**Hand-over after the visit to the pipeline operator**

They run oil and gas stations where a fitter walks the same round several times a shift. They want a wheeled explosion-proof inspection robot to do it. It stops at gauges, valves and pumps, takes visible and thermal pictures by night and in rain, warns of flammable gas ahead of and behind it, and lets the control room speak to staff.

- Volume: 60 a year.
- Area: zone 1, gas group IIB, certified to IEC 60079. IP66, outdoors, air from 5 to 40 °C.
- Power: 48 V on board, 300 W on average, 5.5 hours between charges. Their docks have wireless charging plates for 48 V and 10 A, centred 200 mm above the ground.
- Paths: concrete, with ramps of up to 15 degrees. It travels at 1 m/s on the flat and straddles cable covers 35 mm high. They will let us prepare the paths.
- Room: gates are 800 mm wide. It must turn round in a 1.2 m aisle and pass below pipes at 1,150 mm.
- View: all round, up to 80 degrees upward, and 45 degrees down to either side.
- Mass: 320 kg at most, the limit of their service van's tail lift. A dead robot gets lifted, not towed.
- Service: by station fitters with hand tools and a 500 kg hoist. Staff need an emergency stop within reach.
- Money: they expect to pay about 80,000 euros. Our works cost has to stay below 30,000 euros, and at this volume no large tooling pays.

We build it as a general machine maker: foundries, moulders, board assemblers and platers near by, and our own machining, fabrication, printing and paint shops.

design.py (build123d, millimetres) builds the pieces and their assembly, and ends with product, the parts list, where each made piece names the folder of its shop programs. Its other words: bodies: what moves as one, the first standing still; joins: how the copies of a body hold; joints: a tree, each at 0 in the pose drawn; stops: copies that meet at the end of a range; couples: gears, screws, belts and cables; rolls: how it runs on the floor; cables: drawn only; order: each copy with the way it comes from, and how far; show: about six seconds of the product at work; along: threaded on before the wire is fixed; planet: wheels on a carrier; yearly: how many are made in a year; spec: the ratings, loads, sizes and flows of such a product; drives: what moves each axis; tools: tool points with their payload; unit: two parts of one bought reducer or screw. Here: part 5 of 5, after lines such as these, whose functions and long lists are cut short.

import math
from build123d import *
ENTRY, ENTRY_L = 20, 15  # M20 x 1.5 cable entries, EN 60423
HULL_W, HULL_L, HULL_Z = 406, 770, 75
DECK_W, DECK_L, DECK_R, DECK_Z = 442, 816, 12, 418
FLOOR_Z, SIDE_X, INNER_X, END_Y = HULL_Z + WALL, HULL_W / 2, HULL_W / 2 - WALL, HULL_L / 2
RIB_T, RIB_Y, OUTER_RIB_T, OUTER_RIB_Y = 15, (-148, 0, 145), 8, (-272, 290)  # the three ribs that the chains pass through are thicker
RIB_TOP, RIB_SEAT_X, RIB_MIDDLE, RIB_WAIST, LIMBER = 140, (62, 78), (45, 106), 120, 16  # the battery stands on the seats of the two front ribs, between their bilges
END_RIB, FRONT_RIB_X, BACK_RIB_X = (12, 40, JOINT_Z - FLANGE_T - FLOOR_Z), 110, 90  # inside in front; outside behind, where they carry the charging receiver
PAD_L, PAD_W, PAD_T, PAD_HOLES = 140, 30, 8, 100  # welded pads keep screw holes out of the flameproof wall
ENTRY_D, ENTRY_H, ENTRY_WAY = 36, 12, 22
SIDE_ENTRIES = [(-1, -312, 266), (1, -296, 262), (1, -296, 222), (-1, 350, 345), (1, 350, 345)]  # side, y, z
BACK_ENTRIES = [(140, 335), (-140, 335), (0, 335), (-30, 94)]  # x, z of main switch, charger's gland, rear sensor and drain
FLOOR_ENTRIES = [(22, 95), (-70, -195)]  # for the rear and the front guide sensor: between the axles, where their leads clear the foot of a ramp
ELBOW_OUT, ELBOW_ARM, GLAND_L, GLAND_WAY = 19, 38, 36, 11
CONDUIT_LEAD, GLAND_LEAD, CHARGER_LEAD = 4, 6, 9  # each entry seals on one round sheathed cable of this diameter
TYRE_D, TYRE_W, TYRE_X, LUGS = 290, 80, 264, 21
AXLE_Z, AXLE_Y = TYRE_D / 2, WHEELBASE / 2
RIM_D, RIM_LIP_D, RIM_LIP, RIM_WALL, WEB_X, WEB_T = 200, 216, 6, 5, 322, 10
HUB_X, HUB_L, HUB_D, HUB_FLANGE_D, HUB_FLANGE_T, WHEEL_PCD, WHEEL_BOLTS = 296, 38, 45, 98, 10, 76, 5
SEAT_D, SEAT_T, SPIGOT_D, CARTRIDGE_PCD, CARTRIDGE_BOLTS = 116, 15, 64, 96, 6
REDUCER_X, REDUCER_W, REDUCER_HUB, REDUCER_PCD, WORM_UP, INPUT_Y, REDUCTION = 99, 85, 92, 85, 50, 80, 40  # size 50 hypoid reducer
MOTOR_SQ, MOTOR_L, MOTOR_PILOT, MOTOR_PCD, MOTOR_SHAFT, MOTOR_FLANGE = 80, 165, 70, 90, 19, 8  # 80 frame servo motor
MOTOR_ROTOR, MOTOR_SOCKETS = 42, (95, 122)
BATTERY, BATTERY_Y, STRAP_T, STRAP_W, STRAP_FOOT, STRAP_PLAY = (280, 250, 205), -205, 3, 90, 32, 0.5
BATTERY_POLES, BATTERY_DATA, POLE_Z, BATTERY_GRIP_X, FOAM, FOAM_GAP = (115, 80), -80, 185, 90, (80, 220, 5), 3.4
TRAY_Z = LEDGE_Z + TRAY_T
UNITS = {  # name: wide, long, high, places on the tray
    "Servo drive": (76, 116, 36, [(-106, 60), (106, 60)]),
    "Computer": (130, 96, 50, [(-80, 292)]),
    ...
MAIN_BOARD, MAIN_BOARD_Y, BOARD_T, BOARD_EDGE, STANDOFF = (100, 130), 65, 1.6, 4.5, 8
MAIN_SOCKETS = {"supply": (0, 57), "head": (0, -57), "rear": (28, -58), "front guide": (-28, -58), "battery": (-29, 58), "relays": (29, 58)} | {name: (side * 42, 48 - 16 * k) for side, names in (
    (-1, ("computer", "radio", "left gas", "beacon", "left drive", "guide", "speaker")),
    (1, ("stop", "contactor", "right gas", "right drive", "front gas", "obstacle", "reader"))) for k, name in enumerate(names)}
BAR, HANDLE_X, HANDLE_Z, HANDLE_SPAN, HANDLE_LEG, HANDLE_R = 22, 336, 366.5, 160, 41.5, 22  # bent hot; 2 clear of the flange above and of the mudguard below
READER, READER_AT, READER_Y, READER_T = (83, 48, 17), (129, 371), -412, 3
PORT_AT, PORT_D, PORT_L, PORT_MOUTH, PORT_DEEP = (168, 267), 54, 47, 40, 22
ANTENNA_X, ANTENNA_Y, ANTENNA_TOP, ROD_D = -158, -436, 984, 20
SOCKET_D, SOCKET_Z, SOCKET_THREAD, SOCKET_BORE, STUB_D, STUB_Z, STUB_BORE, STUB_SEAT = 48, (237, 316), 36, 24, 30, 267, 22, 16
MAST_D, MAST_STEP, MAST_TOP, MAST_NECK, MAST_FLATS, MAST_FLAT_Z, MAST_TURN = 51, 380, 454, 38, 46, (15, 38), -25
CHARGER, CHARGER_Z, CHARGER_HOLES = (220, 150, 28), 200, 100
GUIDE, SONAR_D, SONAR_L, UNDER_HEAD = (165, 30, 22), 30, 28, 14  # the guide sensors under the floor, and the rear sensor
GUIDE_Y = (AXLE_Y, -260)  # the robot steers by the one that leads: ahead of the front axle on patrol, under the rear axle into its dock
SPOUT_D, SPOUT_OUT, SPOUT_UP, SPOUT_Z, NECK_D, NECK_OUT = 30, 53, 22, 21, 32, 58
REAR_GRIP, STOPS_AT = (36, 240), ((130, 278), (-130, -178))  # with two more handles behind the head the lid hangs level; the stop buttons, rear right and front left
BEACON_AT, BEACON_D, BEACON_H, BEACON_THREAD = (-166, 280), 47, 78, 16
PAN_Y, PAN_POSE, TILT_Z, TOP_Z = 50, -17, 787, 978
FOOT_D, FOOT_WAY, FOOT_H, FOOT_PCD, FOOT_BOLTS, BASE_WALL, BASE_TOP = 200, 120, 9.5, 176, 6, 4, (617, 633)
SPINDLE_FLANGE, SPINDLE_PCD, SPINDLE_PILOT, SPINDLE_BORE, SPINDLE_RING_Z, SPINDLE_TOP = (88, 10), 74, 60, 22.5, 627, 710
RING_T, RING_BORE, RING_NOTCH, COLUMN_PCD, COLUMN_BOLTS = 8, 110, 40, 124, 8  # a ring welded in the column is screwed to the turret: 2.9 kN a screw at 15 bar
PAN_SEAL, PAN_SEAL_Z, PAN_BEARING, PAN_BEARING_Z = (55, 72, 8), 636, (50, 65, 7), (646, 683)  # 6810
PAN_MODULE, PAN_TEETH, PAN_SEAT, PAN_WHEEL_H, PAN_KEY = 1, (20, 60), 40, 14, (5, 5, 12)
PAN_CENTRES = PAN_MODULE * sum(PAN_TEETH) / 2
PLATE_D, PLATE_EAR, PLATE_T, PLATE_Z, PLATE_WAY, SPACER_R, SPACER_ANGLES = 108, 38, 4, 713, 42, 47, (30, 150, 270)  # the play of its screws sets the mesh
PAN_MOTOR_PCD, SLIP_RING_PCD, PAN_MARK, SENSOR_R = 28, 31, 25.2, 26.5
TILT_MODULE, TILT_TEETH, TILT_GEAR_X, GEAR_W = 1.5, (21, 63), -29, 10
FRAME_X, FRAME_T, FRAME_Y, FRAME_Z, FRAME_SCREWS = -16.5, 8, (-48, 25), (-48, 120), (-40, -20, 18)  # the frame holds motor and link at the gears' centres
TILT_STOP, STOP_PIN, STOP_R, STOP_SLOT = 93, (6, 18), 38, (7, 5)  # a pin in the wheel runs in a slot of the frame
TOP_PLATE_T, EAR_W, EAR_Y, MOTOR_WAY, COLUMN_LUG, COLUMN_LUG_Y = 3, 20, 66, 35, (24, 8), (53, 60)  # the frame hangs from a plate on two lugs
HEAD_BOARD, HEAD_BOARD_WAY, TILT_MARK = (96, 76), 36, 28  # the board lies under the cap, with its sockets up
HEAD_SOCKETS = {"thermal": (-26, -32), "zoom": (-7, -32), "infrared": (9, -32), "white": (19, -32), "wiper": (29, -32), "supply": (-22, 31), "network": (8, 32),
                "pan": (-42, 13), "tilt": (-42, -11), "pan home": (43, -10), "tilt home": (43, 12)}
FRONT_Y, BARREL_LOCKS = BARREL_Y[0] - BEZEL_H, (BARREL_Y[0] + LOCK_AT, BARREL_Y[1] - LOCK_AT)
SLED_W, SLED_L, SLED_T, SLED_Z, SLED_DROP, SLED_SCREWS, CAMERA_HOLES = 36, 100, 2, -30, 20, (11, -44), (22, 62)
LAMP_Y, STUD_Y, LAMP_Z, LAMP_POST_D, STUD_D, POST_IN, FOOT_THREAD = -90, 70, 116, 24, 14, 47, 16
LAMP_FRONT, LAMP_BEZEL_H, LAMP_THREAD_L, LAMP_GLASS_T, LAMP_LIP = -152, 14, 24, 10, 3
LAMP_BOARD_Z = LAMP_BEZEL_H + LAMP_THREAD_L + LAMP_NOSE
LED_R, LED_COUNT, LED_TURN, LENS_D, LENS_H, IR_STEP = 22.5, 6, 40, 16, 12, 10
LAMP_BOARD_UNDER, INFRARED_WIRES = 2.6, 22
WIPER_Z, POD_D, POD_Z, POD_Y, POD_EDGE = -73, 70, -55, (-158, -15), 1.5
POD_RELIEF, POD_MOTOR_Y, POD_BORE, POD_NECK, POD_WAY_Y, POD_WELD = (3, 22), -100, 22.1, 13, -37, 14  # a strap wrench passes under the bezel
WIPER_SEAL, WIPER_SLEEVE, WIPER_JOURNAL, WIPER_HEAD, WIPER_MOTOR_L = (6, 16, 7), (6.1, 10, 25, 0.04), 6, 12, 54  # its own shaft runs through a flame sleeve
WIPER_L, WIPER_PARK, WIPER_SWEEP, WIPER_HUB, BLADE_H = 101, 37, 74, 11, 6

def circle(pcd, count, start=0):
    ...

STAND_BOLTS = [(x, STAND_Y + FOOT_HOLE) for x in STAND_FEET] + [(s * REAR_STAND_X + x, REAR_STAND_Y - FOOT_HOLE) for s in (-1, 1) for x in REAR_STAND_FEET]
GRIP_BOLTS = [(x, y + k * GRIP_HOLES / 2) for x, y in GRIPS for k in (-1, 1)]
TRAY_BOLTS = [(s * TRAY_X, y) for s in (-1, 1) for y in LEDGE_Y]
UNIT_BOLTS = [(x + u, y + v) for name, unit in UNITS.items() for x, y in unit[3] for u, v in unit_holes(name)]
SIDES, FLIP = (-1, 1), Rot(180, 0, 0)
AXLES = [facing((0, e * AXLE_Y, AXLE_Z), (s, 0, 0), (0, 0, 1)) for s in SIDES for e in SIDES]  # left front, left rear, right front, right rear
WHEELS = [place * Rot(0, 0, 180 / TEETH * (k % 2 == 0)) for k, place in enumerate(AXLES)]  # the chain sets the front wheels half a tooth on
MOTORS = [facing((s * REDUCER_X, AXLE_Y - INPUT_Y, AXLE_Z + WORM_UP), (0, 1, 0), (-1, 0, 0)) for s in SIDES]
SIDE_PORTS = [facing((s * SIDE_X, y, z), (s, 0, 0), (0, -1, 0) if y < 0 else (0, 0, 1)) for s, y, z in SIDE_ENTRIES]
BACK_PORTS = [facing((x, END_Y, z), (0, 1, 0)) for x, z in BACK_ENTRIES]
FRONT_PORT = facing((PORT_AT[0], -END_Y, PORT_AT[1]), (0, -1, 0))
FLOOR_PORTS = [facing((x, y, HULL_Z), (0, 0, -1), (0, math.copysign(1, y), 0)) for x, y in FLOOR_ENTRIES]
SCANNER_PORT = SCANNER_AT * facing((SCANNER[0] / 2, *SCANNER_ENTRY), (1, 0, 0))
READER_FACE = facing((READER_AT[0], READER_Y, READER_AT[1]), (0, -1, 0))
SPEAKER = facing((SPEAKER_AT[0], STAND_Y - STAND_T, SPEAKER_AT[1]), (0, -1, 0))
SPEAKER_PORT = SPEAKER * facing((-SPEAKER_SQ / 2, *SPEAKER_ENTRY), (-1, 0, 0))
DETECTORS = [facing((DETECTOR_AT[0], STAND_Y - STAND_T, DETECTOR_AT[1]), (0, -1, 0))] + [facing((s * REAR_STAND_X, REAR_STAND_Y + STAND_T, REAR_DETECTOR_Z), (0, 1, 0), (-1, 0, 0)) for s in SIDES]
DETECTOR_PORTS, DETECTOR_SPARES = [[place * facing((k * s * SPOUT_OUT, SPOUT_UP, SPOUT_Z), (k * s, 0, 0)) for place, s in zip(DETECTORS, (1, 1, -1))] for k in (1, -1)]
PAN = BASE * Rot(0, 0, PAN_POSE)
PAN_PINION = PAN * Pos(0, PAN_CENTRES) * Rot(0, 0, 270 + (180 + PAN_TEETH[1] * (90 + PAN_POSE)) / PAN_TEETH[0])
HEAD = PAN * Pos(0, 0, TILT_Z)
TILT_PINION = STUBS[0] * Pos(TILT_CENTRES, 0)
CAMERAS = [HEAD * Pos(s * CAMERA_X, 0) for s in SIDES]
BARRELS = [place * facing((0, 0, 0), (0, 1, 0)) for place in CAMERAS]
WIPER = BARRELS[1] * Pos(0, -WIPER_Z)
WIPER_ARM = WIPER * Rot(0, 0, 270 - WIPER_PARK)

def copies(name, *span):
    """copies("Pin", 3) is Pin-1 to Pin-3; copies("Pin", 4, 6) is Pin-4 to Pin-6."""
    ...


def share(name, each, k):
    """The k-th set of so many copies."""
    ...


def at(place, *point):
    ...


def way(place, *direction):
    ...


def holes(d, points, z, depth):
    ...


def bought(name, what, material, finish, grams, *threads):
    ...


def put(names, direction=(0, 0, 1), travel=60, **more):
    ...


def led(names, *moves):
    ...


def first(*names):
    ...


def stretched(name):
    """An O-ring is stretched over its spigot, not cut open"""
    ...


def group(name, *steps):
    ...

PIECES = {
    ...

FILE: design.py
    **bought("Zoom camera", "zoom network camera module 1920 x 1080, 30x, Ethernet, 24 V 5 W", "aluminium", "black paint", 320, *holes(3, [(0, y) for y in CAMERA_HOLES], 0, 6)),
    **bought("Lamp lens", "LED collimator lens 16 mm", "acrylic", "#dfe6c8 plastic", 1.7),
    **bought("Infrared louvre", "LED reflector grid 54 mm, 13 cells", "PC", "grey plastic", 5),
    **bought("Wiper blade", "wiper blade rubber with a thin lip, 69 mm", "rubber EPDM", "black rubber", 1),
}

CORNERS = ["left front", "left rear", "right front", "right rear"]
AXLE_NAMES = ["Front axle-1", "Rear axle-1", "Front axle-2", "Rear axle-2"]
RIB_NAMES = copies("Hull rib", len(RIB_Y)) + copies("Outer rib", len(OUTER_RIB_Y))
BARREL_NAMES = ["Left barrel-1", "Right barrel-1"]
WINDOW_NAMES, CAMERA_NAMES, LAMP_NAMES = ["Germanium window-1", "Glass window-1"], ["Thermal camera-1", "Zoom camera-1"], ["Infrared lamp", "White lamp"]
DETECTOR_NAMES = [("Front detector body-1", "Detector cover-1"), ("Blue detector body-1", "Blue detector cover-1"), ("Rear detector body-1", "Detector cover-2")]

BODIES = {
    "hull": ["Hull tub-1"],
    **{f"{corner} wheel": [axle_name, *[f"{name}-{k}" for name in ("Axle circlip", "Hub key", "Sprocket key", "Sprocket spacer", "Sprocket", "Sprocket screw", "Hub", "Hub washer", "Hub screw", "Rim", "Tyre")],
                           *share("Axle bearing inner", 2, k), *share("Wheel screw", WHEEL_BOLTS, k),
                           *[*[f"{name}-{k // 2}" for name in ("Reducer key", "Reducer wheel", "Reducer spacer", "Axle end screw")], f"Hub washer-{4 + k // 2}"] * (k % 2 == 0)]
       for k, (corner, axle_name) in enumerate(zip(CORNERS, AXLE_NAMES), 1)},
    "left rotor": ["Drive motor shaft-1", "Reducer worm-1"], "right rotor": ["Drive motor shaft-2", "Reducer worm-2"],
    "column": ["Turret-1", "Pan sleeve-1", "Pan seal-1", "Slip ring rotor-1", "Pan plate-1", "Pan motor-1", "Tilt frame-1", "Frame sleeve-1", "Board plate-1", "Head board-1", "Tilt motor-1",
               "Column-1", "Column ring-1", "Column cap-1", "Column O-ring-1", "Column lock screw-1", "Turret O-ring-1", *copies("Column screw", COLUMN_BOLTS), *copies("Frame screw", 5), *copies("Plate spacer", 3),
               *copies("Plate screw", 3), *copies("Pan motor screw", 4), *copies("Tilt motor screw", 4), *copies("Standoff", 5, 8), *copies("Board screw", 5, 8), *copies("Sensor nut", 4),
               *[c for name in ("Pan bearing outer", "Home sensor", "Column lug", "Tilt boss", "Tilt sleeve", "Tilt bearing outer", "Tilt seal") for c in copies(name, 2)]],
    "pan rotor": ["Pan motor shaft-1", "Pan pinion-1", "Pan pinion screw-1"],
    "tilt rotor": ["Tilt motor shaft-1", "Tilt pinion-1", "Tilt pinion screw-1"],
    "cameras": ["Tilt link-1", "Tilt wheel-1", "Tilt wheel screw-1", *BARREL_NAMES, *WINDOW_NAMES, *CAMERA_NAMES, "Infrared louvre-1", "Wiper pod-1", "Wiper motor-1", "Pod plug-1",
                "Wiper motor screw-1", "Wiper sleeve-1", "Wiper seal-1", "Wire seal-3", "Home magnet-2", "Tilt stop-1",
                *[f"{lamp} {part}-1" for lamp in LAMP_NAMES for part in ("body", "bezel", "glass", "ring", "board", "O-ring")], *copies("Lamp lens", LED_COUNT),
                *[c for name in ("Tilt bearing inner", "Link screw", "Tilt shaft", "Bezel", "Window ring", "Barrel cap", "Camera sled", "Lamp post", "Hood stud", "Hood", "Hood screw",
                                 "Lamp foot", "Foot O-ring", "Lamp nut", "Sled lug", "Wiper stop", "Wire seal", "Lamp lock screw") for c in copies(name, 2)],
                *[c for name in ("Barrel O-ring", "Barrel lock screw", "Sled screw", "Camera screw") for c in copies(name, 4)]],
    "wiper": ["Wiper motor shaft-1", "Wiper shaft-1", "Wiper shaft screw-1", "Wiper arm-1", "Wiper hub-1", "Wiper screw-1", "Wiper blade-1"],
}

WELDS = {  # MAG on the hull, TIG on the stainless head
    "Hull tub-1": ["Hull front-1", "Hull back-1", "Hull flange-1", *RIB_NAMES, *copies("End rib", 2), *copies("Floor rail", 2), *copies("Ledge", 4), *copies("Pad", 6), *copies("Shoe pad", 4),
                   *copies("Jack lug", 2), *copies("Axle seat", 4), *copies("Entry boss", 5), *copies("Entry boss", 10, 11), *copies("Handle", 4)],
    "Hull front-1": ["Hull flange-1", *copies("End rib", 2), "Front port-1", "Antenna stub-1", *copies("Cover post", 2), "Shelf-1", "Reader bracket-1"],
    "Hull back-1": ["Hull flange-1", *copies("End rib", 3, 4), *copies("Entry boss", 6, 9)],
    "Hull flange-1": [*RIB_NAMES, *copies("End rib", 4)], "Antenna stub-1": ["Antenna socket-1"],
    "Base tube-1": ["Base flange-1", "Base top-1", *copies("Base boss", 2)], "Column-1": ["Column ring-1", *copies("Column lug", 2), *copies("Tilt boss", 2)],
    "Left barrel-1": ["Tilt shaft-1", "Lamp post-1", "Hood stud-1", "Sled lug-1"], "Right barrel-1": ["Tilt shaft-2", "Lamp post-2", "Hood stud-2", "Sled lug-2", "Wiper pod-1"],
    "Infrared lamp body-1": ["Lamp foot-1"], "White lamp body-1": ["Lamp foot-2"],
}
PRESSED = [
    *[(f"Cartridge-{k}", c) for k in range(1, 5) for c in (f"Axle sleeve-{k}", f"Axle seal-{k}")], *[(f"Rim-{k}", f"Tyre-{k}") for k in range(1, 5)],
    ("Turret-1", "Pan sleeve-1"), ("Turret-1", "Pan seal-1"), *[(f"Tilt boss-{k}", f"Tilt {part}-{k}") for k in (1, 2) for part in ("sleeve", "seal")],
    ("Lamp foot-1", "Wire seal-1"), ("Lamp foot-2", "Wire seal-2"), *[("Wiper pod-1", c) for c in ("Wiper sleeve-1", "Wiper seal-1", "Wire seal-3", *copies("Wiper stop", 2))],
    ("Tilt frame-1", "Frame sleeve-1"), ("Tilt wheel-1", "Tilt stop-1"),
    *[("Hull tub-1", c) for c in copies("Entry grommet", len(SIDE_ENTRIES))],
]
BRAZED = [("Wiper arm-1", "Wiper hub-1")]  # by torch, with cadmium-free silver filler
CEMENTED = [
    *[(cover, f"Detector glass-{k}") for k, (_, cover) in enumerate(DETECTOR_NAMES, 1)], *[(f"{lamp} bezel-1", f"{lamp} {part}-1") for lamp in LAMP_NAMES for part in ("glass", "ring")],
    *[(f"Bezel-{k}", window) for k, window in enumerate(WINDOW_NAMES, 1)],
    *[("White lamp board-1", c) for c in copies("Lamp lens", LED_COUNT)], ("Infrared lamp glass-1", "Infrared louvre-1"), ("Wiper arm-1", "Wiper blade-1"),
    ("Pan wheel-1", "Home magnet-1"), ("Tilt wheel-1", "Home magnet-2"), ("Battery strap-1", "Battery pad-1"), ("Speaker front-1", "Speaker arrestor-1"),
]

LEFT, RIGHT, FRONT, REAR, ABOVE, BELOW = (-1, 0, 0), (1, 0, 0), (0, -1, 0), (0, 1, 0), (0, 0, 1), (0, 0, -1)
HEAD_LEFT, HEAD_RIGHT, HEAD_FRONT, HEAD_REAR = [way(HEAD, *d) for d in (LEFT, RIGHT, FRONT, REAR)]


def weld_hull():
    """The welded hull is stress-relieved at 550 C, which S460 bears, and its entries are chased. Then flange and axle seats are machined in one fixture, which is turned from the hull's floor on to each side."""
    steps = [first("Hull tub-1"), put([*RIB_NAMES, *copies("Floor rail", 2), *copies("Entry boss", 10, 11)], travel=320), put(copies("Pad", 5, 6), BELOW)]
    for k, out in ((1, LEFT), (2, RIGHT)):
        steps += [put([f"Shoe pad-{k}", f"Shoe pad-{k + 2}"], ABOVE, 260), put([*share("Ledge", 2, k), f"Jack lug-{k}"], ABOVE, 220),
                  put(share("Axle seat", 2, k) + share("Pad", 2, k) + [f"Entry boss-{n}" for n in ((1, 4), (2, 3, 5))[k - 1]], out)]
    return steps + [
        put("Hull front-1", FRONT), put(copies("End rib", 2), ABOVE, 320), put("Hull back-1", REAR), put(copies("End rib", 3, 4) + copies("Entry boss", 6, 9), REAR),
        put(["Front port-1", "Antenna stub-1", "Shelf-1", "Reader bracket-1", *copies("Cover post", 2)], FRONT), put("Hull flange-1"), put("Antenna socket-1", FRONT),
        put(share("Handle", 2, 1), LEFT), put(share("Handle", 2, 2), RIGHT)]


def fit_drive(k, out, inward):
    """The chain's guides and the two axle cartridges of one side; then sprockets and reducer slide on to the axles from inside."""
    slide, along = lambda length: (length * inward[0], 0, 0), lambda length: (0, length * out[0], 0)
    past_tie, from_saddle, from_rib = [slide(60), (0, -50, 0), (0, 0, 220)], [slide(60), (0, 0, 280)], [slide(45), (0, 0, 200), along(50 if k == 1 else 15), (0, 0, 140)]
    steps = [led(share("Chain guide", 3, k), along(22), *from_rib), led(share("Chain guide screw", 3, k), along(35), *from_rib),
             led(f"Chain saddle-{k}", *from_saddle), led(share("Shoe washer", 2, k + 2), *from_saddle), led(share("Shoe screw", 2, k + 2), *from_saddle),
             group(f"jack {k}", first(f"Jack screw-{k}"), put(f"Jack nut-{k}", ABOVE, 70)), led(f"@jack {k}", (0, 0, -62), *past_tie)]
    for n in (2 * k - 1, 2 * k):
        key_way, rear = way(WHEELS[n - 1], 1, 0, 0), n % 2 == 0
        bearings = [[f"Axle bearing {ring}-{m}" for ring in ("outer", "inner")] for m in (2 * n - 1, 2 * n)]
        steps += [group(f"cartridge {n}", first(f"Cartridge-{n}"), stretched(f"Cartridge O-ring-{n}"), put(f"Axle sleeve-{n}", out, 70), put(bearings[1], out, 40), put(AXLE_NAMES[n - 1], out, 250),
                        put(f"Axle seal-{n}", out, 60), put(bearings[0], inward, 170), put(f"Axle circlip-{n}", inward, 150), put(f"Sprocket spacer-{n}", inward, 150),
                        put([f"Hub key-{n}", f"Sprocket key-{n}"], key_way, 20)),
                  put(f"@cartridge {n}", out, 180), put(share("Cartridge screw", CARTRIDGE_BOLTS, n), out, 30),
                  led(f"Sprocket-{n}", slide(130 if rear else 34), (0, 0, 320)), put(f"Sprocket screw-{n}", key_way, 20)]
    # The chain is laid round its sprockets and closed with a connecting link
    return steps + [
        {"put": [f"Chain-{k}"], "in_place": "wound"}, led(f"Chain shoe-{k}", *past_tie), led(share("Shoe washer", 2, k), *past_tie), led(share("Shoe screw", 2, k), *past_tie),
        led(f"Reducer spacer-{k}", slide(105), (0, 0, 320)), put(f"Reducer key-{k}", ABOVE, 320), put(f"Torque buffer-{2 * k - 1}", ABOVE, 330),
        group(f"drive {k}", first(f"Reducer case-{k}", f"Reducer wheel-{k}", f"Reducer worm-{k}"), put([f"Drive motor-{k}", f"Drive motor shaft-{k}"], FRONT),
              put(share("Motor screw", 4, k), FRONT, 30), put(("Left torque bracket-1", "Right torque bracket-1")[k - 1], inward), put(share("Reducer screw", 4, k), inward, 30)),
        led(f"@drive {k}", slide(93), (0, 0, 60), (0, 60, 0), (0, 0, 280))]


def hold_drive(k, inward):
    """A washer on the axle's end keeps the reducer on, and one on the tube squeezes the arm's rubber rings."""
    off_axle = [(25 * inward[0], 0, 0), (0, 0, 320)]
    return [led(f"Hub washer-{4 + k}", *off_axle), led(f"Axle end screw-{k}", *off_axle),
            *[led(name, (0, 0, 50), (0, -20, 0), (0, 0, 280)) for name in (f"Buffer tube-{k}", f"Torque buffer-{2 * k}", f"Hub washer-{6 + k}", f"Bracket screw-{k}")]]


def fit_wheel(n, out):
    return [put(f"Hub-{n}", out), put(f"Hub washer-{n}", out), put(f"Hub screw-{n}", out, 30), group(f"wheel {n}", first(f"Rim-{n}"), put(f"Tyre-{n}", [-v for v in out], 90)),
            put(f"@wheel {n}", out, 100), put(share("Wheel screw", WHEEL_BOLTS, n), out, 30)]


def build_detector(k):
    place, (body, cover) = DETECTORS[k - 1], DETECTOR_NAMES[k - 1]
    out = way(place, 0, 0, 1)
    return [group(f"detector cover {k}", first(cover), stretched(f"Detector O-ring-{k}"), put(f"Detector glass-{k}", way(place, 0, 0, -1), 30)),
            group(f"detector {k}", first(body), put(f"Gas probe-{k}", BELOW, 20), put(f"Conduit union-{k + 2}", way(DETECTOR_PORTS[k - 1], 0, 0, 1), 20),
                  put(f"Blanking plug-{k}", way(DETECTOR_SPARES[k - 1], 0, 0, 1), 20), put([f"Transmitter-{k}", f"Transmitter display-{k}"], out), put(f"@detector cover {k}", out, 30),
                  put(f"Detector cover screw-{k}", out, 25)),
            put(f"@detector {k}", out), put(copies("Detector screw", *((1, 4), (5, 6), (7, 8))[k - 1]), out, 20)]


def build_camera(k, side):
    """Its leads end in bare contacts: a draw wire pulls them through shaft and link and up to the head board, where they get their plugs."""
    lamp, wiper = LAMP_NAMES[k - 1], k == 2
    optics = [put("Infrared louvre-1", HEAD_REAR)] * (k == 1)
    return [
        group(f"sled {k}", first(f"Camera sled-{k}"), put(CAMERA_NAMES[k - 1]), put(share("Camera screw", 2, k), BELOW, 15)),
        group(f"bezel {k}", first(f"Bezel-{k}"), put(WINDOW_NAMES[k - 1], HEAD_REAR), put(f"Window ring-{k}", HEAD_REAR), stretched(f"Barrel O-ring-{2 * k - 1}")),
        group(f"lamp bezel {k}", first(f"{lamp} bezel-1"), put(f"{lamp} glass-1", HEAD_REAR), *optics, put(f"{lamp} ring-1", HEAD_REAR), stretched(f"{lamp} O-ring-1")),
        group(f"lamp {k}", first(f"{lamp} body-1"), put(f"Lamp foot-{k}", BELOW, 20), stretched(f"Foot O-ring-{k}"), put(f"Wire seal-{k}", BELOW, 10),
              put(f"{lamp} board-1", HEAD_FRONT, 30), *[put(copies("Lamp lens", LED_COUNT), HEAD_FRONT, 30)] * wiper,
              put(f"@lamp bezel {k}", HEAD_FRONT, 35), put(f"Lamp lock screw-{k}", HEAD_LEFT, 10)),
        group(f"barrel cap {k}", first(f"Barrel cap-{k}"), stretched(f"Barrel O-ring-{2 * k}")),
        group(f"camera {k}", first(BARREL_NAMES[k - 1]), put(f"Tilt shaft-{k}", [-v for v in side], 20), put([f"Lamp post-{k}", f"Hood stud-{k}"], ABOVE, 20), put(f"Sled lug-{k}", HEAD_FRONT, 40),
              *[put("Wiper pod-1", BELOW, 30), put(copies("Wiper stop", 2), HEAD_FRONT, 10), put("Wiper sleeve-1", HEAD_FRONT, 35), led("Wire seal-3", (0, 0, 30), [170 * v for v in HEAD_REAR]),
                group("wiper drive", first("Wiper motor-1", "Wiper motor shaft-1"), put("Wiper shaft-1", HEAD_FRONT, 15), put("Wiper shaft screw-1", way(WIPER_ARM, -1, 0, 0), 10)),
                put("@wiper drive", HEAD_REAR, 160), put("Wiper motor screw-1", ABOVE, 140), put("Wiper seal-1", HEAD_FRONT, 25), put("Pod plug-1", HEAD_REAR, 20)] * wiper,
              put(f"Hood-{k}"), put(f"Hood screw-{k}", ABOVE, 15), put(f"@lamp {k}", ABOVE, 30), led(f"Lamp nut-{k}", (0, 0, -20), [70 * v for v in HEAD_FRONT]),
              put(f"@sled {k}", HEAD_FRONT, 150), put(share("Sled screw", 2, k), HEAD_FRONT, 40), put(f"@bezel {k}", HEAD_FRONT, 40), put(f"@barrel cap {k}", HEAD_REAR, 45),
              put(share("Barrel lock screw", 2, k), HEAD_LEFT, 10),
              *[group("wiper", first("Wiper arm-1"), put("Wiper hub-1", HEAD_REAR, 10), put("Wiper blade-1", HEAD_REAR, 10)), put("@wiper", HEAD_FRONT, 20), put("Wiper screw-1", way(WIPER_ARM, -1, 0, 0), 10)] * wiper),
        put(f"@camera {k}", side, 100), put(f"Link screw-{k}", ABOVE, 170)]


def build_head():
    bearing = lambda where, k: [f"{where} bearing outer-{k}", f"{where} bearing inner-{k}"]
    return [
        first("Base tube-1"), put("Base flange-1", BELOW), put("Base top-1"), put("Base boss-1", LEFT), put("Base boss-2", RIGHT), put("Breather-1", LEFT), put("Blanking plug-4", RIGHT),
        group("spindle", first("Spindle-1"), stretched("Spindle O-ring-1")), put("@spindle", BELOW, 300), put(copies("Spindle screw", 4), BELOW, 200),
        group("turret", first("Turret-1"), stretched("Turret O-ring-1"), put("Pan sleeve-1"), put(bearing("Pan", 1), BELOW, 30), put("Pan seal-1", BELOW, 20), put(bearing("Pan", 2), ABOVE, 20)),
        put("@turret", ABOVE, 90), put("Pan key-1", RIGHT, 10), put("Pan wheel-1"), put("Home magnet-1", ABOVE, 10), put("Pan circlip-1"), put(["Slip ring-1", "Slip ring rotor-1"]), put(copies("Slip ring screw", 3)),
        put(copies("Plate spacer", 3)),
        group("pan drive", first("Pan plate-1"), put(["Pan motor-1", "Pan motor shaft-1"]), put(copies("Pan motor screw", 4), BELOW, 20), put("Pan pinion-1", BELOW, 25),
              put("Pan pinion screw-1", way(PAN_PINION, 1, 0, 0), 10), put("Home sensor-1"), put("Sensor nut-1"), put("Sensor nut-2", BELOW, 15)),
        put("@pan drive"), put(copies("Plate screw", 3), ABOVE, 20),
        group("column", first("Column-1"), put("Column ring-1", BELOW, 45), *[led(f"Column lug-{k}", [10 * v for v in inward], (0, 0, 60)) for k, inward in ((1, HEAD_REAR), (2, HEAD_FRONT))],
              put("Tilt boss-1", HEAD_LEFT, 30), put("Tilt boss-2", HEAD_RIGHT, 30),
              *[step for k, out in ((1, HEAD_LEFT), (2, HEAD_RIGHT)) for step in (put(f"Tilt sleeve-{k}", out, 45), put(bearing("Tilt", k), out, 20), put(f"Tilt seal-{k}", out, 10))]),
        put("@column", ABOVE, 200), put(copies("Column screw", COLUMN_BOLTS), ABOVE, 290),
        group("tilt wheel", first("Tilt wheel-1"), put(["Tilt stop-1", "Home magnet-2"], HEAD_RIGHT, 15)),
        group("tilt drive", first("Tilt frame-1"), put("Frame sleeve-1", HEAD_LEFT, 20), put("Home sensor-2", HEAD_RIGHT, 30), put("Sensor nut-3", HEAD_RIGHT, 30), put("Sensor nut-4", HEAD_LEFT, 15),
              put(["Tilt motor-1", "Tilt motor shaft-1"], HEAD_RIGHT), put(copies("Tilt motor screw", 4), HEAD_LEFT, 15), put("Tilt link-1", HEAD_RIGHT), put("@tilt wheel", HEAD_LEFT, 45),
              put("Tilt wheel screw-1", ABOVE, 15), put("Tilt pinion-1", HEAD_LEFT, 30), put("Tilt pinion screw-1", way(TILT_PINION, 1, 0, 0), 10),
              put("Board plate-1"), put(copies("Frame screw", 3), ABOVE, 15), put(copies("Standoff", 5, 8), ABOVE, 15), put("Head board-1"), put(copies("Board screw", 5, 8), ABOVE, 15)),
        put("@tilt drive", ABOVE, 220), put(copies("Frame screw", 4, 5), ABOVE, 50),
        *build_camera(1, HEAD_LEFT), *build_camera(2, HEAD_RIGHT), group("column cap", first("Column cap-1"), stretched("Column O-ring-1")), put("@column cap"),
        put("Column lock screw-1", HEAD_LEFT, 10)]


ORDER = [
    *weld_hull(), led("Cable gland-2", (0, 60, 0), (60, 0, 0), (0, 0, 200)), *[led(f"Entry grommet-{k}", (-50 * s, 0, 0), (0, -y / 10, 220)) for k, (s, y, _) in enumerate(SIDE_ENTRIES, 1)],
    *fit_drive(1, LEFT, RIGHT), *fit_drive(2, RIGHT, LEFT), *hold_drive(1, RIGHT), *hold_drive(2, LEFT),
    put("Battery-1", ABOVE, 330), group("strap", first("Battery strap-1"), put("Battery pad-1", BELOW, 220)), put("@strap", ABOVE, 330),
    put(copies("Strap screw", 4), ABOVE, 320),
    group("electronics", first("Tray-1"), put([c for name, unit in UNITS.items() for c in copies(name, len(unit[3]))] + copies("Standoff", 4)),
          put(copies("Unit screw", len(UNIT_BOLTS))), put("Main board-1"), put(copies("Board screw", 4))),
    put("@electronics", ABOVE, 160), put(copies("Tray screw", len(TRAY_BOLTS)), ABOVE, 160),
    put(["Conduit elbow-1", "Conduit elbow-4"], LEFT, 20), put(["Conduit elbow-2", "Conduit elbow-3", "Conduit elbow-5"], RIGHT, 20), put("Cable gland-1", FRONT, 40), put("Charger gland-1", REAR, 20),
    put(["Main switch-1", "Main switch knob-1"], REAR), put(["Rear sensor-1", "Breather-2"], REAR), put("Charging receiver-1", REAR), put(copies("Charger screw", 4), REAR, 40),
    put(copies("Conduit elbow", 6, 7), BELOW, 20), put(copies("Guide sensor", 2), BELOW, 30), put(copies("Guide screw", 4), BELOW, 25),
    # The bulkhead's lead is drawn through base, socket and gland, and plugged into the radio, while the hull is open.
    group("antenna base", first("Antenna base-1"), stretched("Antenna O-ring-1"), put("Antenna bulkhead-1", ABOVE, 20)), put("@antenna base"), put("Antenna lock screw-1", LEFT, 15),
    put("Front cover-1", FRONT, 130), put(share("Cover screw", 3, 1), LEFT, 15), put(share("Cover screw", 3, 2), RIGHT, 15),
    put(["Obstacle sensor-1", "Obstacle sensor window-1"], FRONT, 110), put(copies("Sensor screw", 4), BELOW, 20), put("Tag reader-1", FRONT, 30), put(copies("Reader screw", 6), FRONT, 25),
    put("Visor-1"), put("Visor screw-1", LEFT, 15), put(["Visor screw-2", "Conduit union-1"], RIGHT, 20),
    # The conduits' leads are plugged in and left hanging outside, to be wired at their instruments. The lid stands over the hull on the kit's rods and tubes, with the hoist hooked on, while its own leads are plugged in.
    group("head", *build_head()),
    group("lid", first("Lid-1"), put(copies("Lid handle", 4)), put(copies("Handle screw", len(GRIP_BOLTS)), ABOVE, 15), put(["Beacon-1", "Beacon lens-1"]), put([*copies("Stop button", 2), *copies("Stop button head", 2)]),
          put(["Line bushing-1", "Base O-ring-1"], ABOVE, 25), put("@head"), *[led(f"Base screw-{k}", (0, 0, 25), (3 * x, 3 * y, 60)) for k, (x, y) in enumerate(circle(FOOT_PCD, FOOT_BOLTS, 30), 1)]),
    put("Lid seal-1", ABOVE, 10), put("@lid"), *[put(copies(name, *row), ABOVE, 40) for name in ("Lid washer", "Lid screw") for row in ((1, 15), (16, 30), (31, 35), (36, 40))],
    put(["Front stand-1", *copies("Rear stand", 2)]), put(copies("Stand screw", len(STAND_BOLTS)), ABOVE, 20),
    group("speaker case", first("Speaker case-1"), put("Speaker seal-1", FRONT, 10)),
    group("speaker", first("Speaker front-1"), put("Speaker arrestor-1", REAR), put("Speaker driver-1", REAR), put(copies("Driver screw", 4), REAR), put("@speaker case", REAR), put("Conduit union-2", LEFT, 20)),
    put("@speaker", FRONT), put(copies("Speaker screw", 4), REAR), *build_detector(1), *build_detector(2), *build_detector(3),
    put(["Antenna connector-1", "Antenna rod-1"]),
    *[step for k, out in ((1, LEFT), (2, RIGHT)) for step in (put(share("Mudguard", 2, k), out, 160), put(share("Guard screw", 4, k), out, 20), *fit_wheel(2 * k - 1, out), *fit_wheel(2 * k, out))],
]

RED, BLACK, GREY, BRAID = "red plastic", "black rubber", "grey plastic", "stainless steel"


def cable(d, finish, *points, body="hull", radius=None):
    """A cable along straight runs with rounded corners. A body's name among the points holds for those after it."""
    corners, bodies, through = [], [], []
    for p in points:
        if isinstance(p, str):
            body = p
        else:
            corners, bodies = corners + [Vector(*p)], bodies + [body]
    runs = [b - a for a, b in zip(corners, corners[1:])]
    backs = [0, *[(radius or 3.6 * d) * math.tan(math.radians(a.get_angle(b)) / 2) for a, b in zip(runs, runs[1:])], 0]
    fits = [min(1, run.length / (backs[k] + backs[k + 1] + 1e-9)) for k, run in enumerate(runs)]
    backs = [0, *[back * min(a, b) for back, a, b in zip(backs[1:], fits, fits[1:])], 0]
    for k, run in enumerate(runs):
        along = run.normalized()
        ends = [(bodies[k], corners[k] + along * backs[k]), (bodies[k + 1], corners[k + 1] - along * backs[k + 1])]
        if (ends[1][1] - ends[0][1]).length < 1:
            ends = ends[:1] if k == 0 else ends[1:]
        through += [[name, [round(v, 2) for v in p], [round(v, 4) for v in along]] for name, p in ends]
    return {"d": d, "finish": finish, "through": through}


def down_to(end, z):
    return [(*end[:2], z), end]


def hop(d, finish, start, end, z, *via):
    """From one terminal up to the height z, across, and down to the other."""
    return cable(d, finish, start, (*start[:2], z), *[(*p, z) for p in via], *down_to(end, z))


def terminal(name, side, y, k=0):
    wide, _, high, places = UNITS[name]
    return places[k][0] + side * (wide / 2 - 6), places[k][1] + y, TRAY_Z + high + 8


def main_socket(name):
    x, y = MAIN_SOCKETS[name]
    return x, y + MAIN_BOARD_Y, TRAY_Z + STANDOFF + BOARD_T


def in_head(*points, place=HEAD):
    return [p if isinstance(p, str) else at(place, *p) for p in points]


def from_head_socket(name, top, drop, low):
    """Up from a socket to the height top, over the board's edge, and down to the height low."""
    x, y = HEAD_SOCKETS[name]
    return [(x, y, FRAME_Z[1] + TOP_PLATE_T + STANDOFF + BOARD_T), (x, y, top), (*drop, top), (*drop, low)]


def to_camera(d, name, side, top, drop, lane, *inside):
    """From the head board down the front of the column, in a slack loop into the link's window, and through a hollow shaft into a barrel."""
    x, y, z = lane
    return cable(d, BLACK, *in_head(*from_head_socket(name, top, drop, -44), (x, -36, -44), "cameras", (x, -36, z), lane), *in_head(*inside, place=CAMERAS[side > 0]), body="column")


def mouth(place, out):
    return [at(place, 0, 0, GLAND_L - 7), at(place, 0, 0, GLAND_L + out)]


def into_elbow(k, out):
    return [at(SIDE_PORTS[k], x, 0, ENTRY_H + ELBOW_OUT) for x in (ELBOW_ARM + out, ELBOW_ARM - 7)]


def into_detector(k, side):
    return [at(DETECTORS[k], side * 8, 12.7, SPOUT_Z), at(DETECTOR_PORTS[k], 0, 0, -30)]


def conduit(port, device, bends, k, name, x, z, *via):
    """A braided conduit from a union to the hull's k-th elbow, and the lead in it, from the device to the main board."""
    side, y, low = SIDE_ENTRIES[k]
    braid = cable(16, BRAID, *mouth(port, bends[0]), *bends[1:-1], *into_elbow(k, bends[-1]), radius=200)
    rise = [(side * x, y, low), (side * x, y, z)] if low < z else [(side * x, y, z)]
    start = cable(CONDUIT_LEAD, GREY, *device, at(port, 0, 0, 0))
    end = cable(CONDUIT_LEAD, GREY, *[at(SIDE_PORTS[k], out, 0, ENTRY_H + ELBOW_OUT) for out in (20, 0)], *rise, *[(*p, z) for p in via], *down_to(main_socket(name), z), radius=13)
    return braid, end | {"through": start["through"] + braid["through"] + end["through"]}


def pole(x):
    return [(x, BATTERY_Y + BATTERY[1] / 2 + out, RIB_TOP + POLE_Z) for out in (12, 36)]


def from_charger(*inside):
    """The charging receiver's sheathed lead, from its edge through its gland."""
    (x, z), y = BACK_ENTRIES[1], END_Y + END_RIB[1] + 22
    return cable(CHARGER_LEAD, BLACK, (-CHARGER[0] / 2, y, 240), (x, y, 240), (x, y, z), *[(*p, z) for p in ((x, inside[1]), inside[:2])], inside, radius=28)


def relay_lead(name, k, z):
    """From one half of the main board's relay socket to a coil."""
    x, y, low = main_socket("relays")
    return hop(3, GREY, (x + 2.5 * k, y, low), terminal(name, -1, 8), z)


MOTOR_SOCKET_Z, GUIDE_LEAD_Z = AXLE_Z + WORM_UP + MOTOR_SQ / 2 + 4, HULL_Z - PAD_T - GUIDE[2] / 2
SWITCH_IN, SWITCH_OUT = [at(BACK_PORTS[0], k * 4, 0, ENTRY_H - 45) for k in SIDES]
GUIDE_LEADS = [(x, y - math.copysign(GUIDE[1] / 2, y), GUIDE_LEAD_Z) for (x, _), y in zip(FLOOR_ENTRIES, GUIDE_Y)]

# Supply and wiring
# 48 V, 40 A (80 A for seconds): battery - 80 A fuse - contactor - both servo drives, 10 mm2.
#   Each drive feeds its motor and its 24 V brake through an 8 mm cable, and reads its encoder through a 5 mm one.
#   Precharge, 5 A at most: branch fuse - precharge relay - 10 ohm - drives. The contactor closes when the drives report their bus within 3 V of the battery.
#   The main board reads the contactor's auxiliary contact; if that stays closed, it has the battery's protection board cut the pack off.
#   The same CAN lead brings the battery's charge and temperature.
# 48 V, 15 A: 80 A fuse - branch fuse - main switch - converter, 2.5 mm2.
#   The charging receiver feeds 10 A to branch fuse and minus through the two poles of the charge relay, which closes only on the dock:
#   on patrol, with the main switch off or with the stop pressed, its lead outside the hull is dead.
# 24 V, 10 A: converter - main board, which has a fuse for each branch: computer, radio and beacon 3 A; sensors 1 A; stop circuit 1 A; loudspeaker 2 A; head 2 A; head motors 5 A.
#   The main board speaks CAN to the drives, the battery, the head and both guide sensors, and RS-485 to the detectors, the obstacle and rear sensors and the tag reader.
#   The robot follows a magnetic strip by its front guide sensor and gyro, finds its posts by their tags, and backs on to its dock by its rear guide sensor.
#   Tags at both ends of a ramp have the computer keep it to 0.5 m/s on the way down.
# Each stop button has two contacts, in series with those of the other button. One drops the relays of the head's motors, the precharge and the charger at once, and the contactor, which a capacitor holds for a second.
#   The other takes the drives' enable away: they ramp down at 0.15 g within that second, so that the robot stays on its wheels on a slope, and then the brakes close.
# Through the slip ring go 24 V 1 A for board, cameras and lamps, 24 V 4.4 A for the motors, their two returns, CAN, and an Ethernet link from each camera to the radio's switch.
#   The head board has a bridge each for the pan, tilt and wiper motors, inputs for two encoders and two home sensors, and a switch for each lamp.
#   The bridges' current limits stall the wiper gently at its pins, and the tilt at a stop, from which it finds its home mark.
CABLES = [
    cable(6, RED, *pole(BATTERY_POLES[0]), (154, 10, 340), (154, 250, 340), *down_to(terminal("Fuse", 1, 8), 340)),
    hop(6, RED, terminal("Fuse", -1, 18), terminal("Contactor", 1, -18), 356),
    hop(6, RED, terminal("Contactor", -1, -14), terminal("Servo drive", 1, 30, 1), 356),
    hop(6, RED, terminal("Contactor", -1, 0), terminal("Servo drive", -1, 30, 0), 363),

    cable(6, BLACK, *pole(BATTERY_POLES[1]), (110, -5, 332), *down_to(terminal("Servo drive", 1, -30, 1), 332)),
    hop(6, BLACK, terminal("Servo drive", 1, -16, 1), terminal("Servo drive", -1, -30, 0), 350, (60, -10), (-60, -10)),
    hop(4, RED, terminal("Fuse", -1, -12), terminal("Branch fuse", 1, -12), 346, (42, 252)),
    cable(4, RED, SWITCH_IN, (SWITCH_IN[0], 334, SWITCH_IN[2]), (-5, 334, SWITCH_IN[2]), *down_to(terminal("Branch fuse", -1, 6), SWITCH_IN[2])),
    cable(4, RED, SWITCH_OUT, *down_to(terminal("Converter", 1, 12), SWITCH_OUT[2])),
    hop(4, BLACK, terminal("Servo drive", 1, 10, 1), terminal("Converter", 1, -8), 324, (156, 130)),
    from_charger(*terminal("Charge relay", -1, -8)),
    hop(4, RED, terminal("Charge relay", 1, 6), terminal("Branch fuse", -1, -4), 341),
    hop(4, BLACK, terminal("Charge relay", 1, -6), terminal("Servo drive", 1, 20, 1), 329, (132, 150)),
    hop(3, RED, terminal("Branch fuse", -1, 15), terminal("Precharge relay", -1, -6), 346),
    hop(3, RED, terminal("Precharge relay", 1, 6), terminal("Precharge resistor", 1, 0), 322),
    hop(3, RED, terminal("Precharge resistor", -1, 14), terminal("Contactor", -1, 14), 351),
    relay_lead("Precharge relay", -1, 360), relay_lead("Charge relay", 1, 320),
    cable(5, GREY, *pole(BATTERY_DATA), *down_to(main_socket("battery"), RIB_TOP + POLE_Z)),
    hop(5, GREY, terminal("Converter", -1, -8), main_socket("supply"), 322),
    hop(5, GREY, main_socket("computer"), terminal("Computer", 1, -20), 345),
    hop(4, GREY, main_socket("radio"), terminal("Radio", 1, -10), 316),
    hop(5, "blue plastic", terminal("Computer", -1, -20), terminal("Radio", -1, 10), 340),
    hop(4, GREY, main_socket("contactor"), terminal("Contactor", 1, 12), 350),
    cable(5, GREY, (*STOPS_AT[0], DECK_Z - 45), (*STOPS_AT[0], 352), (120, -120, 352), (70, -120, 352), *down_to(main_socket("stop"), 352)),
    # from the front stop button to the rear one, under the lid
    cable(3, GREY, (*STOPS_AT[1], DECK_Z - 45), (*STOPS_AT[1], 362), (-130, -245, 362), (130, -245, 362), (130, 272, 362), (130, 272, DECK_Z - 45)),
    cable(4, GREY, at(BACK_PORTS[2], 0, 0, ENTRY_H - ENTRY_L), (0, 345, BACK_ENTRIES[2][1]), (-8, 250, 342), *down_to(main_socket("rear"), 342)),
    *[cable(16, BRAID, lead, at(port, ELBOW_ARM - 7, 0, ELBOW_OUT)) for lead, port in zip(GUIDE_LEADS, FLOOR_PORTS)],
    cable(CONDUIT_LEAD, GREY, GUIDE_LEADS[0], *[(*FLOOR_ENTRIES[0], z) for z in (GUIDE_LEAD_Z, 130)], (22, 198, 130), (22, 198, 326), *down_to(main_socket("guide"), 326), radius=13),
    cable(CONDUIT_LEAD, GREY, GUIDE_LEADS[1], *[(*FLOOR_ENTRIES[1], z) for z in (GUIDE_LEAD_Z, 130)], (-108, -175, 130), (-108, -58, 130), (-108, -58, 314), *down_to(main_socket("front guide"), 314), radius=13),
    *[lead for k, (s, name) in enumerate(zip(SIDES, ("left drive", "right drive"))) for lead in (
        hop(4, GREY, main_socket(name), terminal("Servo drive", s, -4, k), 330),
        *[cable(d, finish, (s * (REDUCER_X - 11), y, MOTOR_SOCKET_Z), (s * x, y, MOTOR_SOCKET_Z), (s * x, up_y, MOTOR_SOCKET_Z), (s * x, up_y, z), *down_to(terminal("Servo drive", -s, end, k), z))
          for d, finish, y, x, up_y, z, end in ((8, "orange plastic", AXLE_Y - INPUT_Y - MOTOR_SOCKETS[0], 25, 166, 340, 30), (5, "green plastic", AXLE_Y - INPUT_Y - MOTOR_SOCKETS[1], 14, 186, 352, 12))])],
    cable(GLAND_LEAD, BLACK, (ANTENNA_X, ANTENNA_Y, MAST_TOP - 14), (ANTENNA_X, ANTENNA_Y, STUB_Z), (ANTENNA_X, -335, STUB_Z), (ANTENNA_X, -335, 350), (ANTENNA_X, 100, 350), *down_to(terminal("Radio", -1, -8), 350)),
    cable(4, GREY, (*BEACON_AT, DECK_Z + 10), (*BEACON_AT, 360), (-130, 345, 360), (-100, 300, 360), (-110, -120, 360), (-70, -120, 360), *down_to(main_socket("beacon"), 360)),
    cable(GLAND_LEAD, BLACK, at(READER_FACE, READER[0] / 2 + 14, 0, READER[2] / 2), (215, -421, 365), (232, -440, 325), (205, -475, 280), at(FRONT_PORT, 0, 0, 88), (PORT_AT[0], -350, PORT_AT[1]),
          (PORT_AT[0], -350, 352), (100, -280, 352), *down_to(main_socket("reader"), 352), radius=24),

    *conduit(SPEAKER_PORT, [at(SPEAKER, -29, 7, 15), at(SPEAKER_PORT, 0, 0, -30)], [62, (-120, -412, 452), (-112, -485, 365), (-200, -482, 285), 60], 0, "speaker", 154, 328, (-154, -50)),
    *conduit(DETECTOR_PORTS[0], into_detector(0, 1), [48, (262, -385, 450), (236, -402, 330), 66], 1, "front gas", 160, 328, (158, -60), (60, -20)),
    *conduit(SCANNER_PORT, [at(SCANNER_PORT, 0, 0, -17)], [55, (222, -460, 310), 70], 2, "obstacle", 150, 344, (150, -60), (80, -30)),
    *conduit(DETECTOR_PORTS[1], into_detector(1, 1), [72, (-282, 372, 500), 55], 3, "left gas", 160, 345, (-50, 190)),
    *conduit(DETECTOR_PORTS[2], into_detector(2, -1), [72, (282, 372, 500), 55], 4, "right gas", 160, 345, (60, 200)),
    *[cable(3, GREY, at(place, 0, 13 - NECK_OUT, SPOUT_Z), at(place, 0, -15, SPOUT_Z)) for place in DETECTORS],

    # up to the slip ring, with slack to lift the lid and reach the plugs; and on from its rotor
    cable(7, GREY, main_socket("head"), *[(*p, 358) for p in (main_socket("head")[:2], (0, -220), (60, -220), (60, PAN_Y), (4, PAN_Y))], (4, PAN_Y, SPINDLE_TOP - 40)),
    cable(5, "blue plastic", terminal("Radio", 1, 8), *[(*p, 364) for p in (terminal("Radio", 1, 8)[:2], (-90, -160), (-42, -160), (-42, PAN_Y), (-4, PAN_Y))], (-4, PAN_Y, SPINDLE_TOP - 40)),
    *[cable(4, finish, *in_head(*from_head_socket(name, top, drop, -50), (x, 0, -50), (x, 0, SPINDLE_TOP + 12 - TILT_Z)), body="column")
      for name, finish, top, drop, x in (("supply", GREY, 166, (34, 44), -2), ("network", "blue plastic", 156, (42, 42), 2))],
    cable(4, GREY, *in_head(*from_head_socket("pan", 158, (-32, 46), 62), (0, PAN_CENTRES, 62), (0, PAN_CENTRES, PLATE_Z + PLATE_T + 110 - TILT_Z)), body="column"),
    cable(4, GREY, *in_head(*from_head_socket("tilt", 160, (-13, -4), 160)[:-1]), body="column"),
    cable(2, BLACK, *in_head(*from_head_socket("pan home", 148, (53, -25), -48), (SENSOR_R, 0, -48), (SENSOR_R, 0, PLATE_Z + 15.2 - TILT_Z)), body="column"),
    cable(2, BLACK, *in_head(*from_head_socket("tilt home", 148, (53, 25), -44), (2, 8, -44), (2, 0, -TILT_MARK), (TILT_GEAR_X + 23, 0, -TILT_MARK)), body="column"),
    to_camera(4, "thermal", -1, 166, (36, -42), (8, -2.5, 0), (0, -2.5, 0), (0, -40, 0)),
    to_camera(4, "zoom", 1, 158, (43, -42), (15, -2.5, 0), (0, -2.5, 0), (0, -20, 0)),
    *[to_camera(2.5, name, s, 150, drop, (x, 2, 2), (-s * 36, 2, 2), (-s * 36, 2, 33.5), (0, -40, 33.5), (0, LAMP_Y, 33.5), (0, LAMP_Y, z), (0, LAMP_FRONT + LAMP_BOARD_Z + BOARD_T, z))
      for name, s, drop, x, z in (("infrared", -1, (22, -54), 4.5, LAMP_Z - INFRARED_WIRES), ("white", 1, (30, -51), 11.5, LAMP_Z))],
    to_camera(2.5, "wiper", 1, 150, (38, -48), (20, 2, -2), (-36, 2, -2), (-14, 2, -42), (0, POD_WAY_Y, -42), (0, POD_WAY_Y, WIPER_Z), (0, POD_MOTOR_Y + WIPER_MOTOR_L, WIPER_Z)),
]

product = {
    "name": "Wheeled flameproof inspection robot",
    "yearly": 60,
    "pieces": PIECES,
    "bodies": BODIES,
    "joins": [[a, b, "weld"] for a, others in WELDS.items() for b in others] + [[a, b, "press"] for a, b in PRESSED] + [[a, b, "glue"] for a, b in CEMENTED]
    + [[a, b, "solder"] for a, b in BRAZED] + [[f"Axle circlip-{k}", name, "snap"] for k, name in enumerate(AXLE_NAMES, 1)] + [["Pan circlip-1", "Spindle-1", "snap"]],  # circlips are spread with pliers
    "joints": [
        *[{"name": f"{corner} wheel", "type": "hinge", "on": "hull", "moves": f"{corner} wheel", "at": at(place, 0, 0, TYRE_X), "axis": [1, 0, 0]} for corner, place in zip(CORNERS, AXLES)],
        *[{"name": f"{side} rotor", "type": "hinge", "on": "hull", "moves": f"{side} rotor", "at": at(place, 0, 0, 0), "axis": [0, 1, 0]} for side, place in zip(("left", "right"), MOTORS)],
        {"name": "pan", "type": "hinge", "on": "hull", "moves": "column", "at": at(PAN, 0, 0, PAN_BEARING_Z[0]), "axis": [0, 0, 1]},
        {"name": "pan rotor", "type": "hinge", "on": "column", "moves": "pan rotor", "at": at(PAN_PINION, 0, 0, PLATE_Z), "axis": [0, 0, 1]},
        {"name": "tilt", "type": "hinge", "on": "column", "moves": "cameras", "at": at(HEAD, 0, 0, 0), "axis": HEAD_RIGHT, "range": [-TILT_STOP, TILT_STOP]},
        {"name": "tilt rotor", "type": "hinge", "on": "column", "moves": "tilt rotor", "at": at(TILT_PINION, 0, 0, -FRAME_X), "axis": HEAD_RIGHT},
        {"name": "wiper", "type": "hinge", "on": "cameras", "moves": "wiper", "at": at(WIPER, 0, 0, POD_Y[0]), "axis": HEAD_REAR, "range": [0, WIPER_SWEEP]},
    ],
    "stops": [{"joint": "wiper", "at": angle, "between": ["Wiper arm-1", f"Wiper stop-{k}"]} for k, angle in enumerate((0, WIPER_SWEEP), 1)]
    + [{"joint": "tilt", "at": s * TILT_STOP, "between": ["Tilt stop-1", "Tilt frame-1"]} for s in SIDES],
    "couples": [
        *[couple for k, side in enumerate(("left", "right"), 1) for couple in (
            {"follows": f"{side} rotor", "drive": f"{side} rear wheel", "ratio": REDUCTION, "between": [f"Reducer worm-{k}", f"Reducer wheel-{k}"], "unit": True},
            {"follows": f"{side} front wheel", "drive": f"{side} rear wheel", "between": [f"Sprocket-{2 * k - 1}", f"Sprocket-{2 * k}"], "belt": f"Chain-{k}"})],
        {"follows": "pan rotor", "drive": "pan", "ratio": PAN_TEETH[1] / PAN_TEETH[0], "between": ["Pan pinion-1", "Pan wheel-1"], "planet": True},
        {"follows": "tilt rotor", "drive": "tilt", "ratio": -TILT_TEETH[1] / TILT_TEETH[0], "between": ["Tilt pinion-1", "Tilt wheel-1"]},
    ],
    "drives": [
        *[{"joint": f"{side} rear wheel", "by": [f"Drive motor-{k}", f"Drive motor shaft-{k}"], "rated": 88, "peak": 150, "speed": 450, "brake": True} for k, side in enumerate(("left", "right"), 1)],
        {"joint": "pan", "by": ["Pan motor-1", "Pan motor shaft-1"], "rated": 8.5, "peak": 13, "speed": 90},
        {"joint": "tilt", "by": ["Tilt motor-1", "Tilt motor shaft-1"], "rated": 10, "peak": 18, "speed": 40},  # its worm locks itself
        {"joint": "wiper", "by": ["Wiper motor-1", "Wiper motor shaft-1"], "rated": 0.25, "peak": 0.5, "speed": 430},
    ],
    "tools": [{"on": "Zoom camera-1", "at": at(BARRELS[1], 0, 0, FRONT_Y), "payload_kg": 0}],  # the cameras are its whole payload
    "rolls": {"along": list(FRONT), "wheels": [[f"{corner} wheel", f"Tyre-{k}"] for k, corner in enumerate(CORNERS, 1)]},
    "cables": CABLES,
    "order": ORDER,
    "show": [
        {"move": {"roll": 500}, "seconds": 1.5},
        {"move": {"pan": -70, "tilt": -50}, "seconds": 1},
        {"light": True, "seconds": 0.3},
        {"move": {"pan": 120, "tilt": 45}, "seconds": 1.6},
        {"move": {"pan": 0, "tilt": 0}, "seconds": 1},
        {"move": {"wiper": WIPER_SWEEP}, "seconds": 0.4},
        {"move": {"wiper": 0}, "seconds": 0.4},
    ],
    "spec": {"size": [2 * (TYRE_X + TYRE_W + RIM_LIP), None, ANTENNA_TOP], "grams": 290000, "volts": 48, "watts": 300, "ip": 66, "run_hours": 5.5,
             "loads": [{"on": "Handle-4", "newtons": 711, "way": list(ABOVE), "at": [HANDLE_X - BAR / 2, AXLE_Y, HANDLE_Z]}]},  # it is lifted by its four handles
}
